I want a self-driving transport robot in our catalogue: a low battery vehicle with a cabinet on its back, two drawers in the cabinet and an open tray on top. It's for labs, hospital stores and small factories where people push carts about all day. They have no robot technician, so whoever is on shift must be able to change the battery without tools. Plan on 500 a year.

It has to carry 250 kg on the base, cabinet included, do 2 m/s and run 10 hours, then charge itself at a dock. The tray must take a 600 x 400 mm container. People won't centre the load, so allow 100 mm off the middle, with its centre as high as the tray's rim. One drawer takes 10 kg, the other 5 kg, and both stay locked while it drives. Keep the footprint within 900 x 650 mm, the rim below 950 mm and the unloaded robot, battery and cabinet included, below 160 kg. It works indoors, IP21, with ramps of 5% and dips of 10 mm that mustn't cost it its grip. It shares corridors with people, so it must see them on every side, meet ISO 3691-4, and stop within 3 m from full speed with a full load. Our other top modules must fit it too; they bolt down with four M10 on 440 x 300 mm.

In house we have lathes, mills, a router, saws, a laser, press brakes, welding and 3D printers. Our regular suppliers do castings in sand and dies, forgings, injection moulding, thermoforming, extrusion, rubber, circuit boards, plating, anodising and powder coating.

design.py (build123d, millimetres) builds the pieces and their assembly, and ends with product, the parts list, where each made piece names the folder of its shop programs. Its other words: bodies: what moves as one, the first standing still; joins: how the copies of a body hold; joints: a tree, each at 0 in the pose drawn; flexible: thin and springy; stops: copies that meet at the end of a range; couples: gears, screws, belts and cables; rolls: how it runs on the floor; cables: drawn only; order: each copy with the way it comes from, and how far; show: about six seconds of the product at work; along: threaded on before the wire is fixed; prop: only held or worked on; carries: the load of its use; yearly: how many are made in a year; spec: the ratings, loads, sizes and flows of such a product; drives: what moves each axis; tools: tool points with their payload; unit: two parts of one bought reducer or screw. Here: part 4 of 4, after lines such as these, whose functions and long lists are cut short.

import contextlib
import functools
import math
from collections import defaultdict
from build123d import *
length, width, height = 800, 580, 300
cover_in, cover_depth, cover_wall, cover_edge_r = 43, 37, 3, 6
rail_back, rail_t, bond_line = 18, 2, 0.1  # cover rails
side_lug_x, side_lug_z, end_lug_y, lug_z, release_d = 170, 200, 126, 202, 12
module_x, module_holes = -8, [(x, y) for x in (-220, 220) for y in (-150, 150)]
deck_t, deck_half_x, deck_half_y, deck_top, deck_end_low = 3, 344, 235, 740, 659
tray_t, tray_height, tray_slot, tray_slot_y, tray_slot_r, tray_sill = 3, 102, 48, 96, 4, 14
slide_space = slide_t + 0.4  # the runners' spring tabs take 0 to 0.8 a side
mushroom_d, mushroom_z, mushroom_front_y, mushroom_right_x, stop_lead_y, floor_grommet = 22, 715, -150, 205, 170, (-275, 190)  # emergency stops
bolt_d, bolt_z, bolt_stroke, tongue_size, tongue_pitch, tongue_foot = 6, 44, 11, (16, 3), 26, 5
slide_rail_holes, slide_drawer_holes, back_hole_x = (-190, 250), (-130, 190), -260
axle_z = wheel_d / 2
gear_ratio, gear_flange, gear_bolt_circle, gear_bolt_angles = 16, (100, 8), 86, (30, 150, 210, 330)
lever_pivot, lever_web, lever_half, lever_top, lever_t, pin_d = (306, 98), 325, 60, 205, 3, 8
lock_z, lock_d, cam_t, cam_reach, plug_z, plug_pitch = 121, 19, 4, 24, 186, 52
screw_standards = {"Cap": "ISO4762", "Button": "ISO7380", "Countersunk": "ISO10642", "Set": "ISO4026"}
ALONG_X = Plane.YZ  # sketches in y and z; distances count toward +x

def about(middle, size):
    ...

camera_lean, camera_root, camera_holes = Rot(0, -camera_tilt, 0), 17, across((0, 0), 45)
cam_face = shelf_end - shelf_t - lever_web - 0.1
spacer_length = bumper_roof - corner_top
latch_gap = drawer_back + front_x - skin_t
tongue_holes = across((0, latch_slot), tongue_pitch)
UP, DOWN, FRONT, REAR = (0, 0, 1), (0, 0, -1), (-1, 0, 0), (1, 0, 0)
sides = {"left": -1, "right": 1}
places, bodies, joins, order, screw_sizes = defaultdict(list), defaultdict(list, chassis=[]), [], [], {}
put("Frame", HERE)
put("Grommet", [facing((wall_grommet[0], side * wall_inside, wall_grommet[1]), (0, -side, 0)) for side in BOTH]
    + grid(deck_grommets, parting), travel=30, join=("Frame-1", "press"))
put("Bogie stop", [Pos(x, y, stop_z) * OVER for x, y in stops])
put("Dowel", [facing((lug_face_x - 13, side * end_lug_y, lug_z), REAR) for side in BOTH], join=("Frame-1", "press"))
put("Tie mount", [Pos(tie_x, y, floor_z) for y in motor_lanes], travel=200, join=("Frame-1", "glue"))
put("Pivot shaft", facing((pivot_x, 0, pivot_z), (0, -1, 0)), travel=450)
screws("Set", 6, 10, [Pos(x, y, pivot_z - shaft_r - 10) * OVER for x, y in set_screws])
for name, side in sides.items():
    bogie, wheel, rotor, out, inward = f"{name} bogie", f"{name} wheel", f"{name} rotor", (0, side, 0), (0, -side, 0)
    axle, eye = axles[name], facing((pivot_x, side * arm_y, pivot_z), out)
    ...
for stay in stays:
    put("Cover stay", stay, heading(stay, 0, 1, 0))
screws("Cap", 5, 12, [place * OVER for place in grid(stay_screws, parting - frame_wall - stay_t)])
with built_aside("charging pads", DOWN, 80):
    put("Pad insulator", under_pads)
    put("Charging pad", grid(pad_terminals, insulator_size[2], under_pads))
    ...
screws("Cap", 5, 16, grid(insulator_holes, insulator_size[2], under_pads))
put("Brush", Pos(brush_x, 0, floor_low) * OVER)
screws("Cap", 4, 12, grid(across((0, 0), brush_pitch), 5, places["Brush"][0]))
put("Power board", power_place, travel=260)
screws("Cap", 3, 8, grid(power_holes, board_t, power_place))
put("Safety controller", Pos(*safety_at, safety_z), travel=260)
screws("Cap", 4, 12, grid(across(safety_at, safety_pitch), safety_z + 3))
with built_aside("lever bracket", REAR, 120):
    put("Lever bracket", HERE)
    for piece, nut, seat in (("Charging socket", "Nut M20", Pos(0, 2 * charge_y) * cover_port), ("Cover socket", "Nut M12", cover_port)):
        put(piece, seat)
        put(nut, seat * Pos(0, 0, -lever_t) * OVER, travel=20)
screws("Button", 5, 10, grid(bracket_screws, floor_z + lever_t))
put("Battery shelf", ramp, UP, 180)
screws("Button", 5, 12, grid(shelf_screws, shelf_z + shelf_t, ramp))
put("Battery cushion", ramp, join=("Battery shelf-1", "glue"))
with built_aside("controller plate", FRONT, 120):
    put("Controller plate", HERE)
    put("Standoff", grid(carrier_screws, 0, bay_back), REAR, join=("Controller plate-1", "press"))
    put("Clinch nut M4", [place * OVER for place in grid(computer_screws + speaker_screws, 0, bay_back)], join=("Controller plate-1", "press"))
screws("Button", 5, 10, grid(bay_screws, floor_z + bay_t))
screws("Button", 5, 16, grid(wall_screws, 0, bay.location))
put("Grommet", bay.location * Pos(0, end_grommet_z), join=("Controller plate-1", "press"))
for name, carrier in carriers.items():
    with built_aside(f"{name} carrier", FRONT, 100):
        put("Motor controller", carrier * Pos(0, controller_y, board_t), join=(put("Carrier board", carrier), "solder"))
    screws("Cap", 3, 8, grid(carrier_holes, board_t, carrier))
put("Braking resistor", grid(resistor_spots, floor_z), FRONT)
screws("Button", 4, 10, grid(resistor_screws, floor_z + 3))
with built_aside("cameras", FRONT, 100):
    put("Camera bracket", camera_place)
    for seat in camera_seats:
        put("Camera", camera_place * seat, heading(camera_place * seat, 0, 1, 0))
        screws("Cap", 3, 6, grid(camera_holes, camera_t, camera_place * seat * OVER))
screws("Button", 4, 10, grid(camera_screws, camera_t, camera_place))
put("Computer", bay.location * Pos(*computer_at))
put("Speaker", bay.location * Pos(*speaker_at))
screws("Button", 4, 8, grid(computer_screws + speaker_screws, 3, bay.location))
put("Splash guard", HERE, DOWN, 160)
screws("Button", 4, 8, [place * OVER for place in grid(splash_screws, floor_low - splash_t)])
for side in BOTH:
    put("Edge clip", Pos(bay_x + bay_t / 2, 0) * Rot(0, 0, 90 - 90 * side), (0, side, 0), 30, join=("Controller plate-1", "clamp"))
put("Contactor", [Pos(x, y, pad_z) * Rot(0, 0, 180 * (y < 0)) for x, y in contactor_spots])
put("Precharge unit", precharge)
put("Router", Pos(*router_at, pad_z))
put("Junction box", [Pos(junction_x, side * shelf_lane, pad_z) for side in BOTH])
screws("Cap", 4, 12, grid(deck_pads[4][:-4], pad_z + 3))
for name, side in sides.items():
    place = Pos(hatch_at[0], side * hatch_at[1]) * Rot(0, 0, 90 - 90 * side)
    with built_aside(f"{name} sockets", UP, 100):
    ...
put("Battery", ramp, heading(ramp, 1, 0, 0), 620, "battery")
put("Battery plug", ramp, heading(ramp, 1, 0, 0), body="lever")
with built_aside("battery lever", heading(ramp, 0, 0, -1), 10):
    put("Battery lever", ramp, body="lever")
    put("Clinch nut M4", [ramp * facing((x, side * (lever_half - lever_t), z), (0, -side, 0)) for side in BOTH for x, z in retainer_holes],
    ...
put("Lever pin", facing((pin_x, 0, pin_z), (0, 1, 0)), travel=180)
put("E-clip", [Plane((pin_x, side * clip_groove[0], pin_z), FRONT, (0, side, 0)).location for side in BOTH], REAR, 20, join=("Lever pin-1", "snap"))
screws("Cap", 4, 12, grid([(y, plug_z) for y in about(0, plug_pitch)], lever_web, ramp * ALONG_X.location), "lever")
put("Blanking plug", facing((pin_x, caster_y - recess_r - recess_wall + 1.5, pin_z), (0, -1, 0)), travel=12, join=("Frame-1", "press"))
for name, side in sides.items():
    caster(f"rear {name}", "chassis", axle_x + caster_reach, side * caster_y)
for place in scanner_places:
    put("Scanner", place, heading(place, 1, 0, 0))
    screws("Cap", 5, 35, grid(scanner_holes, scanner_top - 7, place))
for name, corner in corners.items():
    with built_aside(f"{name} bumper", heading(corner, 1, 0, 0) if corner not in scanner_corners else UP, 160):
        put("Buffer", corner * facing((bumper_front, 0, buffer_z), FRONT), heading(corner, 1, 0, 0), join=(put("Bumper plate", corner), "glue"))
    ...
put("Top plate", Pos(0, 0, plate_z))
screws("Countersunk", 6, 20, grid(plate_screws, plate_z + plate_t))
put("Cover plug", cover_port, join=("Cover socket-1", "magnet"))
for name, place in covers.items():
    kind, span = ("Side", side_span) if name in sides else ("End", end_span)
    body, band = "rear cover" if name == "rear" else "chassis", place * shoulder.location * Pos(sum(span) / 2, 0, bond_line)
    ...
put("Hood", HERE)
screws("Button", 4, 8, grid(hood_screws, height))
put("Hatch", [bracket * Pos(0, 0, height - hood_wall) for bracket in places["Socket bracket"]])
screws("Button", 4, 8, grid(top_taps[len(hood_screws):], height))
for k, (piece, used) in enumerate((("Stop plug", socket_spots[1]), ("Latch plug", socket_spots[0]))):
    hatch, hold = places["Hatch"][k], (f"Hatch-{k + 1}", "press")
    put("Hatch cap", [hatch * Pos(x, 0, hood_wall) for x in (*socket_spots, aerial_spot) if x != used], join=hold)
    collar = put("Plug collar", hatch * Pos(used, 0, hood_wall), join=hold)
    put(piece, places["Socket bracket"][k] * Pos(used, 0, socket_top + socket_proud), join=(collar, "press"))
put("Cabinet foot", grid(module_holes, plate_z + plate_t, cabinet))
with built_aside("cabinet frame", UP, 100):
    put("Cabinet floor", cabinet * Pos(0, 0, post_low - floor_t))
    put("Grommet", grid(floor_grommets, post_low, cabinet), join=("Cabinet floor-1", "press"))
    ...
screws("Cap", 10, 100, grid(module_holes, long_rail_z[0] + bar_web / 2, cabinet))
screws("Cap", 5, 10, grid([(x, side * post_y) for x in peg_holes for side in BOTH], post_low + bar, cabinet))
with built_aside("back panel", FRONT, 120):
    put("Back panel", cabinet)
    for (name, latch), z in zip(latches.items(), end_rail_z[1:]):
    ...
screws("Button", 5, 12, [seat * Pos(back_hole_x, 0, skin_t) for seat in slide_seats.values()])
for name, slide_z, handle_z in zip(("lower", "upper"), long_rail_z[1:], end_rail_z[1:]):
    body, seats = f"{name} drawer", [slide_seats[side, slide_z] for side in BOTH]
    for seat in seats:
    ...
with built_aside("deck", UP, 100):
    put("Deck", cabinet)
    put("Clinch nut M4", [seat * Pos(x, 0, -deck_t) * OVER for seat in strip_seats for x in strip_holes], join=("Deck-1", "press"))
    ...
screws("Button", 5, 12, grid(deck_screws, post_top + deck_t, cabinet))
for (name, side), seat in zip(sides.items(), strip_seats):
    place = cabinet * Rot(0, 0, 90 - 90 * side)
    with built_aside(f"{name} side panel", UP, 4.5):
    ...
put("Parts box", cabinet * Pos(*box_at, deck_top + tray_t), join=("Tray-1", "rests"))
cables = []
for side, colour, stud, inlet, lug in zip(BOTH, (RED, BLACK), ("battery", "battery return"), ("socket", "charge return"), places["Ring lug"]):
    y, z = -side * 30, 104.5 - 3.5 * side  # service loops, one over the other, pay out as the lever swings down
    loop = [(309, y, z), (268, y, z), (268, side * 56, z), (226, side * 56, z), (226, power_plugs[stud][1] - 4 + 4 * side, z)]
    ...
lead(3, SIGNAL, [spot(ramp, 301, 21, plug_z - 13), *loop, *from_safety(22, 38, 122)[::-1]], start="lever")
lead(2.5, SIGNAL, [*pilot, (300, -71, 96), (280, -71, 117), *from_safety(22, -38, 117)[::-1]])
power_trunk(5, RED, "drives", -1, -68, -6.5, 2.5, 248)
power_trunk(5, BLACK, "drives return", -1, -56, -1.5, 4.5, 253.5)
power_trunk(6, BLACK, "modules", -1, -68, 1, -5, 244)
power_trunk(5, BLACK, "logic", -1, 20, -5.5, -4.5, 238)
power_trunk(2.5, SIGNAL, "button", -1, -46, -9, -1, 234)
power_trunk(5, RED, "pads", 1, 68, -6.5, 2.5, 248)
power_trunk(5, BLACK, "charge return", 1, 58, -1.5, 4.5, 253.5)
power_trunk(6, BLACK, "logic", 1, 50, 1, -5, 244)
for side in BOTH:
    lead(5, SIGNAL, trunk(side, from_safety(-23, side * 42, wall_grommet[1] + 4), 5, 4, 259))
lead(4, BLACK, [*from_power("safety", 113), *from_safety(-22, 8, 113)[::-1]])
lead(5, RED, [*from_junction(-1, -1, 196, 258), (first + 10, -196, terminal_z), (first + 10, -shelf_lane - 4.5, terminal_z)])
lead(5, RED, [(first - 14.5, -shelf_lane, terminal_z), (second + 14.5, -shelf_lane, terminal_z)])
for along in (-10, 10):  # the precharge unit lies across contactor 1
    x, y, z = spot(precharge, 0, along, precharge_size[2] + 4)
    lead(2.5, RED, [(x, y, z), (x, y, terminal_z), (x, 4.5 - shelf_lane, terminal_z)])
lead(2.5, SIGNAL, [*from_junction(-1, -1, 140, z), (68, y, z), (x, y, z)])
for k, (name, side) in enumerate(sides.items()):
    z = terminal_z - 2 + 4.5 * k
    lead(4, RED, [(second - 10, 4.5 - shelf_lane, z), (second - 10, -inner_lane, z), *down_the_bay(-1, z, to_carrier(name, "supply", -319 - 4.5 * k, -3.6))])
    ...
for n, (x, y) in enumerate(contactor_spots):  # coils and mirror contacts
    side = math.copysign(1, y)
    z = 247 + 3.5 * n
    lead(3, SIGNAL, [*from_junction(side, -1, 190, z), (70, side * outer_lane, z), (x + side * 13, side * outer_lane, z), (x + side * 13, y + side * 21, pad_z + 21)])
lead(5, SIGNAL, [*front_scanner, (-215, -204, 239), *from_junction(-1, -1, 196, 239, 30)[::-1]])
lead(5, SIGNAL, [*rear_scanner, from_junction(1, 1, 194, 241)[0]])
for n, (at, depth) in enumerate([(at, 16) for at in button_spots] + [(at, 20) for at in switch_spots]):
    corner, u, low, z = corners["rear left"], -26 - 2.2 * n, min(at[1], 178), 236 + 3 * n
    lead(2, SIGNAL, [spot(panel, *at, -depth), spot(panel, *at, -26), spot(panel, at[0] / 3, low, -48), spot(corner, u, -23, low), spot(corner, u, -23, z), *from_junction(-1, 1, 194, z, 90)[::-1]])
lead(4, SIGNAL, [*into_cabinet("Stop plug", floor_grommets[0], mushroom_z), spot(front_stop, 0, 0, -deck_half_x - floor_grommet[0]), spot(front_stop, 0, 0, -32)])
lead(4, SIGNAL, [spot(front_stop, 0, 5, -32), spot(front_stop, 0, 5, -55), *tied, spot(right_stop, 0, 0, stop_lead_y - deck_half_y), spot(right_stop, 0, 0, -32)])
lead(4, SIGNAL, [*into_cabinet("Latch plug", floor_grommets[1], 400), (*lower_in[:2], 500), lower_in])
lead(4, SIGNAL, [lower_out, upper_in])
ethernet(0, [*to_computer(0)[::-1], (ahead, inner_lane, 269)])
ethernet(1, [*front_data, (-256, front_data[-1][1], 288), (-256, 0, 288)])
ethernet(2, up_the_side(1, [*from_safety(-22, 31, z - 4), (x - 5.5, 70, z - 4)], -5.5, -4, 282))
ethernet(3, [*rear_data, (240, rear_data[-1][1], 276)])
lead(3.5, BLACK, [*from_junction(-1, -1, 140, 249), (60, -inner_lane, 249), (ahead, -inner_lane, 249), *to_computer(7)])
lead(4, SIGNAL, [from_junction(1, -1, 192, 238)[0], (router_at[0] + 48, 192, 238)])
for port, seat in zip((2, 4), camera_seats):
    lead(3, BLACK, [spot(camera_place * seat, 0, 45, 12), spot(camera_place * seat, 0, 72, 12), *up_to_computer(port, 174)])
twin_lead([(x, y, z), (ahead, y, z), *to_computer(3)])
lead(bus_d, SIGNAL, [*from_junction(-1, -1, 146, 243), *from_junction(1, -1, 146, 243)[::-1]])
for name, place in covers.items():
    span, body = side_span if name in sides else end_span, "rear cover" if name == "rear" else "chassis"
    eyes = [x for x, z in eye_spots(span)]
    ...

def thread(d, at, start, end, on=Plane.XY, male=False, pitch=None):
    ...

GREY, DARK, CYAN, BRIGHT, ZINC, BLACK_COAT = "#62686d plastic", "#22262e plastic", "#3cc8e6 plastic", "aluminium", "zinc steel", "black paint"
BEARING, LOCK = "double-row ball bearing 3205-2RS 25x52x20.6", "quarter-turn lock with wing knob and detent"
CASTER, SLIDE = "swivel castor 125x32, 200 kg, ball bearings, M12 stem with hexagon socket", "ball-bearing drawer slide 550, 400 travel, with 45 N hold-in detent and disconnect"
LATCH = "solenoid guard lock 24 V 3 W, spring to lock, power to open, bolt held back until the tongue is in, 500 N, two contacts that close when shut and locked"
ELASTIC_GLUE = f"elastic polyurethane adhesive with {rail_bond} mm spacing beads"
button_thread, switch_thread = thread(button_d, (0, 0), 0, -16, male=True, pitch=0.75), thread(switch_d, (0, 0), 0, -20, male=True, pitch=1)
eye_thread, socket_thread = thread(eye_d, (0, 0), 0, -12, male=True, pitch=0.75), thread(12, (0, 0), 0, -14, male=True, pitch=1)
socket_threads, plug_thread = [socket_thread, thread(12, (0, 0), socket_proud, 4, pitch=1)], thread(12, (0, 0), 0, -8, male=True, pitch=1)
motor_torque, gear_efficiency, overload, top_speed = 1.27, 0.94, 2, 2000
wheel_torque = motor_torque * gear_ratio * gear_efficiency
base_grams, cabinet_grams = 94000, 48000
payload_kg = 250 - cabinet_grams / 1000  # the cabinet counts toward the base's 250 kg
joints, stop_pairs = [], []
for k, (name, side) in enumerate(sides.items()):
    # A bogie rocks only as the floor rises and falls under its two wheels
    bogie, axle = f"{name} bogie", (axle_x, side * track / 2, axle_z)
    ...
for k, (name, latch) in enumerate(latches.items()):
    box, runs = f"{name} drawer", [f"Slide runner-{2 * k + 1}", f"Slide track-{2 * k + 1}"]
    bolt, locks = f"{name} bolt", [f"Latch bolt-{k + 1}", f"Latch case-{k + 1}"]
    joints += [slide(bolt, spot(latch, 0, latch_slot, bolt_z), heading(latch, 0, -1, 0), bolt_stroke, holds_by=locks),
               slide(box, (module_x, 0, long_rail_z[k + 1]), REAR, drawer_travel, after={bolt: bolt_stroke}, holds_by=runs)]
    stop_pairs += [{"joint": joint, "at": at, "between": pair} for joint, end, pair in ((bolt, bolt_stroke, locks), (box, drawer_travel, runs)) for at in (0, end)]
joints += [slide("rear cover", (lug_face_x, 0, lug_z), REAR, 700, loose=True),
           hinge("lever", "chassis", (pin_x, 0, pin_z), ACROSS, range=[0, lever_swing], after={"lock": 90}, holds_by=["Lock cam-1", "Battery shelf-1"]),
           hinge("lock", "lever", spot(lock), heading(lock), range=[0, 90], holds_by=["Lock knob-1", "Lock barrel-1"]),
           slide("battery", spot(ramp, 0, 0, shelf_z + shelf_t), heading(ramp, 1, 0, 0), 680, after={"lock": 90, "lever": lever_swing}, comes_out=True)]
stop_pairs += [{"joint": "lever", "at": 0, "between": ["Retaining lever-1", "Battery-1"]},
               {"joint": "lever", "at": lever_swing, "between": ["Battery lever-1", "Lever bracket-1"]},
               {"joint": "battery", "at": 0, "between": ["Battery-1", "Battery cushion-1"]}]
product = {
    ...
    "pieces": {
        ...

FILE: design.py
        "Contact sleeve": {"bought": "brass spacer sleeve 5.3x10x12", "finish": "nickel", "material": "brass C360", "grams": 6},
        "Ring lug": {"bought": "angled tubular ring lug 6 mm2 for M5, tinned", "finish": "nickel", "material": "copper", "grams": 5},
        "Spring washer": {"bought": "conical washer DIN 6796 M5", "finish": "zinc steel", "grams": 0.7},  # 1.55 high until it is screwed flat
        "Pad washer": {"bought": "washer DIN 7349 M5", "finish": "zinc steel", "grams": 2.4},
        "Cam washer": {"bought": "washer DIN 7349 M4", "finish": "zinc steel", "grams": 1.2},
        "Brush": {"bought": "strip brush, nylon", "finish": "black plastic", "grams": 25},
        "Battery": {"bought": "lithium NMC battery pack 47.7 V 44 Ah with BMS protection, fuse and thermistor", "finish": "black paint", "grams": 14000},
        "Battery plug": {"bought": "floating blind-mate battery plug 60 V 75 A with CAN contacts", "finish": "#4a5fc0 plastic", "grams": 90, "threads": [thread(4, (y, plug_z), lever_web - lever_t, lever_web - lever_t - 10, ALONG_X) for y in about(0, plug_pitch)]},
        "Lock barrel": {"bought": LOCK, "finish": "chrome", "grams": 35, "threads": [thread(lock_d, (0, 0), 0, -26, male=True, pitch=1)]},
        "Lock knob": {"bought": LOCK, "finish": "black plastic", "grams": 20, "threads": [thread(4, (0, 0), cam_face - cam_t, cam_face + 5)]},
        "Lock cam": {"bought": "flat steel cam 24x19x4 with 12 degree ramp and square hole 6, for quarter-turns", "finish": "zinc steel", "grams": 17},
        "Nut M19": {"bought": "panel nut M19x1", "finish": "zinc steel", "grams": 5, "threads": [thread(lock_d, (0, 0), 0, 4, pitch=1)]},
        "Nut M20": {"bought": "panel nut M20x1", "finish": "nickel", "grams": 5, "threads": [thread(20, (0, 0), 0, 4, pitch=1)]},
        "Nut M22": {"bought": "panel nut M22x1", "finish": "black plastic", "grams": 2, "threads": [thread(mushroom_d, (0, 0), 0, 5, pitch=1)]},
        "Nut M12": {"bought": "panel nut M12x1", "finish": "nickel", "grams": 2, "threads": [thread(12, (0, 0), 0, 3, pitch=1)]},
        "Nut M8": {"bought": "panel nut M8x0.75", "finish": "nickel", "grams": 1, "threads": [thread(8, (0, 0), 0, 2.5, pitch=0.75)]},
        "Aerial nut": {"bought": "panel nut 1/4-36", "finish": "brass", "grams": 0.4, "threads": [thread(6.35, (0, 0), 0, 2, pitch=0.7)]},
        "Charging socket": {"bought": "charging socket 60 V 50 A with cap, and a pilot contact that the plug opens", "finish": "black plastic", "grams": 70, "threads": [thread(20, (0, 0), 0, -14, male=True, pitch=1)]},
        "Module socket": {"bought": "panel power socket M12, L-coded, 63 V 12 A", "finish": "nickel", "grams": 18, "threads": socket_threads},
        "Stop socket": {"bought": "panel socket M12, B-coded, four poles, 24 V 4 A", "finish": "nickel", "grams": 18, "threads": socket_threads},
        "Signal socket": {"bought": "panel socket M12, A-coded, eight poles, 24 V 2 A", "finish": "nickel", "grams": 18, "threads": socket_threads},
        "Stop plug": {"bought": "cable plug M12, B-coded, four poles", "finish": "black plastic", "grams": 15, "threads": [plug_thread]},
        "Latch plug": {"bought": "cable plug M12, A-coded, eight poles", "finish": "black plastic", "grams": 15, "threads": [plug_thread]},
        "Cover socket": {"bought": "keyed breakaway panel socket 12 mm in a steel shell, four poles, 24 V 2 A", "finish": "zinc steel", "grams": 10, "threads": [socket_thread]},
        "Cover plug": {"bought": "keyed breakaway plug with ring magnet, four poles, 24 V 2 A", "finish": "black plastic", "grams": 8},
        "Emergency stop": {"bought": "latching emergency stop switch 22 mm, mushroom head 30, 24 V 2 A, two break contacts", "finish": "#c0281e plastic", "grams": 35,
                           "threads": [thread(mushroom_d, (0, 0), 0, -14, male=True, pitch=1)]},
        "Aerial socket": {"bought": "bulkhead socket RP-SMA", "finish": "brass", "grams": 4, "threads": [thread(6.35, (0, 0), 0, -10, male=True, pitch=0.7)]},
        "Stop button": {"bought": "push button switch 12 mm, raised head 17, 24 V 1 A, two break contacts", "finish": "#5a2228 plastic", "grams": 10, "threads": [switch_thread]},
        "Resume button": {"bought": "push button switch 8 mm 24 V 1 A, one make contact", "finish": "#1d3866 plastic", "grams": 5, "threads": [button_thread]},
        "Power button": {"bought": "latching push button switch 8 mm 60 V 0.1 A, two make contacts", "finish": "#1d3050 plastic", "grams": 5, "threads": [button_thread]},
        "Mode key": {"bought": "key switch 12 mm, three positions, 24 V 1 A", "finish": "black plastic", "grams": 14, "threads": [switch_thread]},
        "Brake release": {"bought": "rotary switch 12 mm, 24 V 2 A", "finish": "black plastic", "grams": 12, "threads": [switch_thread]},
        "Signal lamp": {"bought": "panel signal LED 8 mm 24 V 0.5 W", "finish": "#7c8288 plastic", "grams": 3, "threads": [eye_thread]},
        "Proximity sensor": {"bought": "time-of-flight proximity sensor 8 mm with 45 degree head, 50 to 300 mm, 24 V 0.2 W", "finish": "#565b60 plastic", "grams": 4, "threads": [eye_thread]},
        "Side rail bond": {"bought": ELASTIC_GLUE, "finish": "black rubber", "grams": 4},
        "End rail bond": {"bought": ELASTIC_GLUE, "finish": "black rubber", "grams": 2},
        "Side light strip": {"bought": "LED strip RGB 24 V 4 W, self-adhesive", "finish": "white plastic", "grams": 15},
        "End light strip": {"bought": "LED strip RGB 24 V 2.5 W, self-adhesive", "finish": "white plastic", "grams": 10},
        "Light driver": {"bought": "CAN LED driver module 24 V 0.2 W, five PWM channels of 0.5 A, two sensor ports, potted, self-adhesive", "finish": "black plastic", "grams": 14},
        "Release button": {"bought": "push-button ball-lock pin 6 mm", "finish": "#62686d plastic", "grams": 25, "threads": [thread(release_d, (0, 0), 0, -cover_depth - rail_back, male=True, pitch=1)]},
        "Scanner": {"bought": "safety laser scanner 270 degrees with Ethernet data output, 24 V 4 W", "finish": "#1c1e20 plastic", "grams": 750},
        "Camera": {"bought": "depth camera 90x25x25, USB 5 V 2 W", "finish": "dark grey paint", "grams": 72, "threads": [thread(3, at, 0, 5) for at in camera_holes]},
        "Computer": {"bought": "fanless computer with inertial unit 24 V 25 W", "finish": "black anodised aluminium", "grams": 850},
        "Speaker": {"bought": "loudspeaker 8 ohm 3 W", "finish": "black plastic", "grams": 70},
        "Safety controller": {"bought": "safety controller PL d with two encoder inputs, monitored safe stop 1, CAN and Ethernet, 24 V 5 W", "finish": "yellow plastic", "grams": 420},
        "Router": {"bought": "wireless router with two aerials and four Ethernet ports 24 V 5 W", "finish": "dark grey paint", "grams": 190},
        "Junction box": {"bought": "junction box with keyed plug-in terminals 60 V 57 A", "finish": "light grey plastic", "grams": 170},
        "Contactor": {"bought": "sealed DC contactor 60 V 50 A with mirror contact, coil 24 V 2 W", "finish": "black plastic", "grams": 190},
        "Precharge unit": {"bought": "precharge relay 60 V 5 A with 47 ohm series resistor, coil 24 V 0.5 W", "finish": "black plastic", "grams": 40},
        "Braking resistor": {"bought": "aluminium-housed braking resistor 5.6 ohm, 50 W rated, 1 kJ a stop", "finish": "aluminium", "grams": 35},
        "Motor controller": {"bought": "servo drive module 48 V 10 A, 20 A peak, with quick-stop input, settable regenerative current limit, safe torque off and chopper output", "finish": "black anodised aluminium", "grams": 55},
        "Standoff": {"bought": "STANDOFF M3x10"},
        "Clinch nut M4": {"bought": "CLINCH M4"},
        "Buffer": {"bought": "FOOT 12x3"},
        "Spacer": {"bought": "hexagon spacer M4 x 65", "finish": "zinc steel", "grams": 25, "threads": [thread(4, (0, 0), 0, 12), thread(4, (0, 0), spacer_length, spacer_length - 12)]},
        "Slide track": {"bought": SLIDE, "finish": "zinc steel", "grams": 330},
        "Slide runner": {"bought": SLIDE, "finish": "zinc steel", "grams": 240, "threads": [thread(4, (x, 0), slide_space, 5) for x in slide_drawer_holes]},
        "Latch case": {"bought": LATCH, "finish": "black plastic", "grams": 170},
        "Latch bolt": {"bought": LATCH, "finish": "stainless steel", "grams": 18},
        "Latch tongue": {"bought": "straight tongue for the guard lock, with tapped foot", "finish": "stainless steel", "grams": 38,
                         "threads": [thread(4, at, latch_gap, latch_gap - tongue_foot) for at in tongue_holes]},
        "End cap": {"bought": "end cap 40x40 with ribbed pegs, for aluminium profile", "finish": "#d8d9da plastic", "grams": 7},
        "Parts box": {"bought": "parts box", "finish": "#3f86c6 plastic", "grams": 1000, "prop": True},
        **{name: {"bought": f"{screw_standards[kind]} M{m}x{long}", "finish": ZINC} for name, (kind, m, long) in screw_sizes.items()},
    },
    "bodies": bodies,
    "joins": joins,
    "joints": joints,
    "stops": stop_pairs,
    "couples": [{"follows": f"{name} rotor", "drive": f"{name} wheel", "ratio": gear_ratio, "between": [f"Gearbox sun-{k}", f"Gearbox output-{k}"], "unit": True}
                for k, name in enumerate(sides, 1)],
    "drives": [{"joint": f"{name} wheel", "by": [f"Motor stator-{k}", f"Motor rotor-{k}"], "rated": round(wheel_torque),
                "peak": round(overload * wheel_torque), "speed": round(math.degrees(top_speed / axle_z)), "brake": True} for k, name in enumerate(sides, 1)],
    "rolls": {"along": FRONT, "wheels": [[f"{name} wheel", f"Tyre-{k}"] for k, name in enumerate(sides, 1)]
              + [[body, names[0]] for body, names in bodies.items() if body.endswith("caster wheel")]},
    "tools": [{"on": "Tray-1", "at": [module_x, 0, deck_top + tray_t], "payload_kg": payload_kg}],
    "carries": [{"on": ["Top plate-1"], "newtons": 2450}, {"on": ["Tray-1"], "newtons": round(9.81 * payload_kg, -1)},
                {"on": ["Lower drawer-1"], "newtons": 100}, {"on": ["Upper drawer-1"], "newtons": 50}],
    # Rails
    #   48 V, 55 A peak     battery > plug on the lever > studs of the power board; 10 mm2; fused: drives 40 A, charging 50 A, modules 10 A, converter 5 A
    #   48 V drives, 20 A   39 A peak; power board > left junction box > torque-off contactors 1 and 2 in series > both carrier boards, 20 A fuses; 6 and 4 mm2
    #   48 V charge, 35 A   rear socket, and pads > right junction box, each > a stud and an ideal diode on the power board, so both are dead when bare; 6 mm2
    #   48 V modules, 8 A   switch on the power board > left junction box > the two L-coded sockets under the left hatch
    #   24 V, 5 A           converter for up to 75 V on the power board, started by the power button; fused: safety controller with brakes, coils and locks 2 A,
    #                       scanners 1 A, computer and router 2 A, drive logic 1 A, lights 1.25 A; by the logic trunks and both junction boxes
    # Consumers
    #   motors, 20 A peak   motor controller on each carrier board, 23 A plug, motor lead through the end wall
    #   brakes, 24 V 0.3 A  two monitored outputs of the safety controller each, plus and minus, by the safety lead, the carrier board and the brake lead
    #   encoders            encoder lead to each carrier board; one channel to the motor controller, the other by the speed lead to the safety controller,
    #                       which picks the scanners' fields by speed and direction, keeps them through a stop, and trips on overspeed
    #   braking resistors   chopper on each carrier board, from 57 V: 10 A and 580 W, where a drive returns 550 W at peak torque and top speed
    #   coils               of the contactors and the precharge relay: outputs of the safety controller, by its trunks and the junction boxes
    #   drawer locks        24 V 0.13 A each from the safety controller, by the right junction box and an A-coded socket; powered, and so open, only at rest;
    #                       their contacts lie in series, in two channels
    #   power button        one contact to the converter's enable, by the button lead; the other to the safety controller, which holds the
    #                       converter on until the robot stands and the computer is down, and works the modules' switch
    #   charging, pack      inputs of the safety controller: 3 mA from the pads, the rear socket's pilot lead, and the pack's CAN lead
    #   scanners, stop and resume buttons, emergency stops (B-coded socket), mode key, brake release: inputs of the safety controller, by the junction boxes
    #   computer            left junction box; USB to the cameras, CAN to the carriers and the lights, speaker lead; by Ethernet through the router it reads
    #                       both scans, and from the safety controller the stop, mode and charge state; each carrier ends its CAN line with 120 ohm
    #   lights, sensors     a light driver in each cover: four wires to the strip, two to each lamp, a four-core lead to each proximity sensor;
    #                       24 V and CAN by a bus lead from a junction box, the rear cover's through a breakaway plug
    # Starting and stopping
    #   start               only with both drawers locked and the pilot contact closed: 3 and 4 open, 2 closes without current, the precharge relay
    #                       fills the DC links through 47 ohm (1.2 A at most), 1 closes 0.3 s later, and the relay and the brakes open
    #   every stop          safe stop 1: the safety lead's stop line falls and the motors run down at 0.9 m/s2, 2.2 m from top speed, inside the 3 m field;
    #                       the controllers limit the braking torque to 0.8 Nm a motor, so down a 5% slope, driven at 0.5 m/s, the ramp is 0.4 m/s2;
    #                       only at rest do the brakes close, both torque-off lines fall and contactors 1 and 2 open
    #   ramp missed         torque off; once the mirror contacts show 1 and 2 open, 3 and 4 put the resistors across the links (0.8 Nm a motor);
    #                       at 1.3 m/s, or after 1 s, they open again and the brakes take the last 120 J each: the two never brake together
    #   supply lost         the brakes alone: 0.9 m/s2 laden, 290 J each; they hold 1.4 times what a 5% slope asks
    "cables": cables,
    "order": order,
    "show": [{"light": True, "seconds": 0.3},
             {"move": {"roll": 600}, "seconds": 2},
             {"move": {"lower bolt": bolt_stroke, "upper bolt": bolt_stroke}, "seconds": 0.2},
             {"move": {"lower drawer": 300, "upper drawer": 200}, "seconds": 0.9},
             {"move": {"lower drawer": 0, "upper drawer": 0}, "seconds": 0.8},
             {"move": {"lower bolt": 0, "upper bolt": 0}, "seconds": 0.2},
             {"move": {"roll": 520, **{joint["name"]: 180 for joint in joints if joint["name"].endswith("swivel")}}, "seconds": 0.8},
             {"move": {"roll": 0}, "seconds": 1.7}],
    "spec": {"size": [length, width, None], "grams": base_grams + cabinet_grams, "volts": 48, "ip": 21, "run_hours": 10},
}
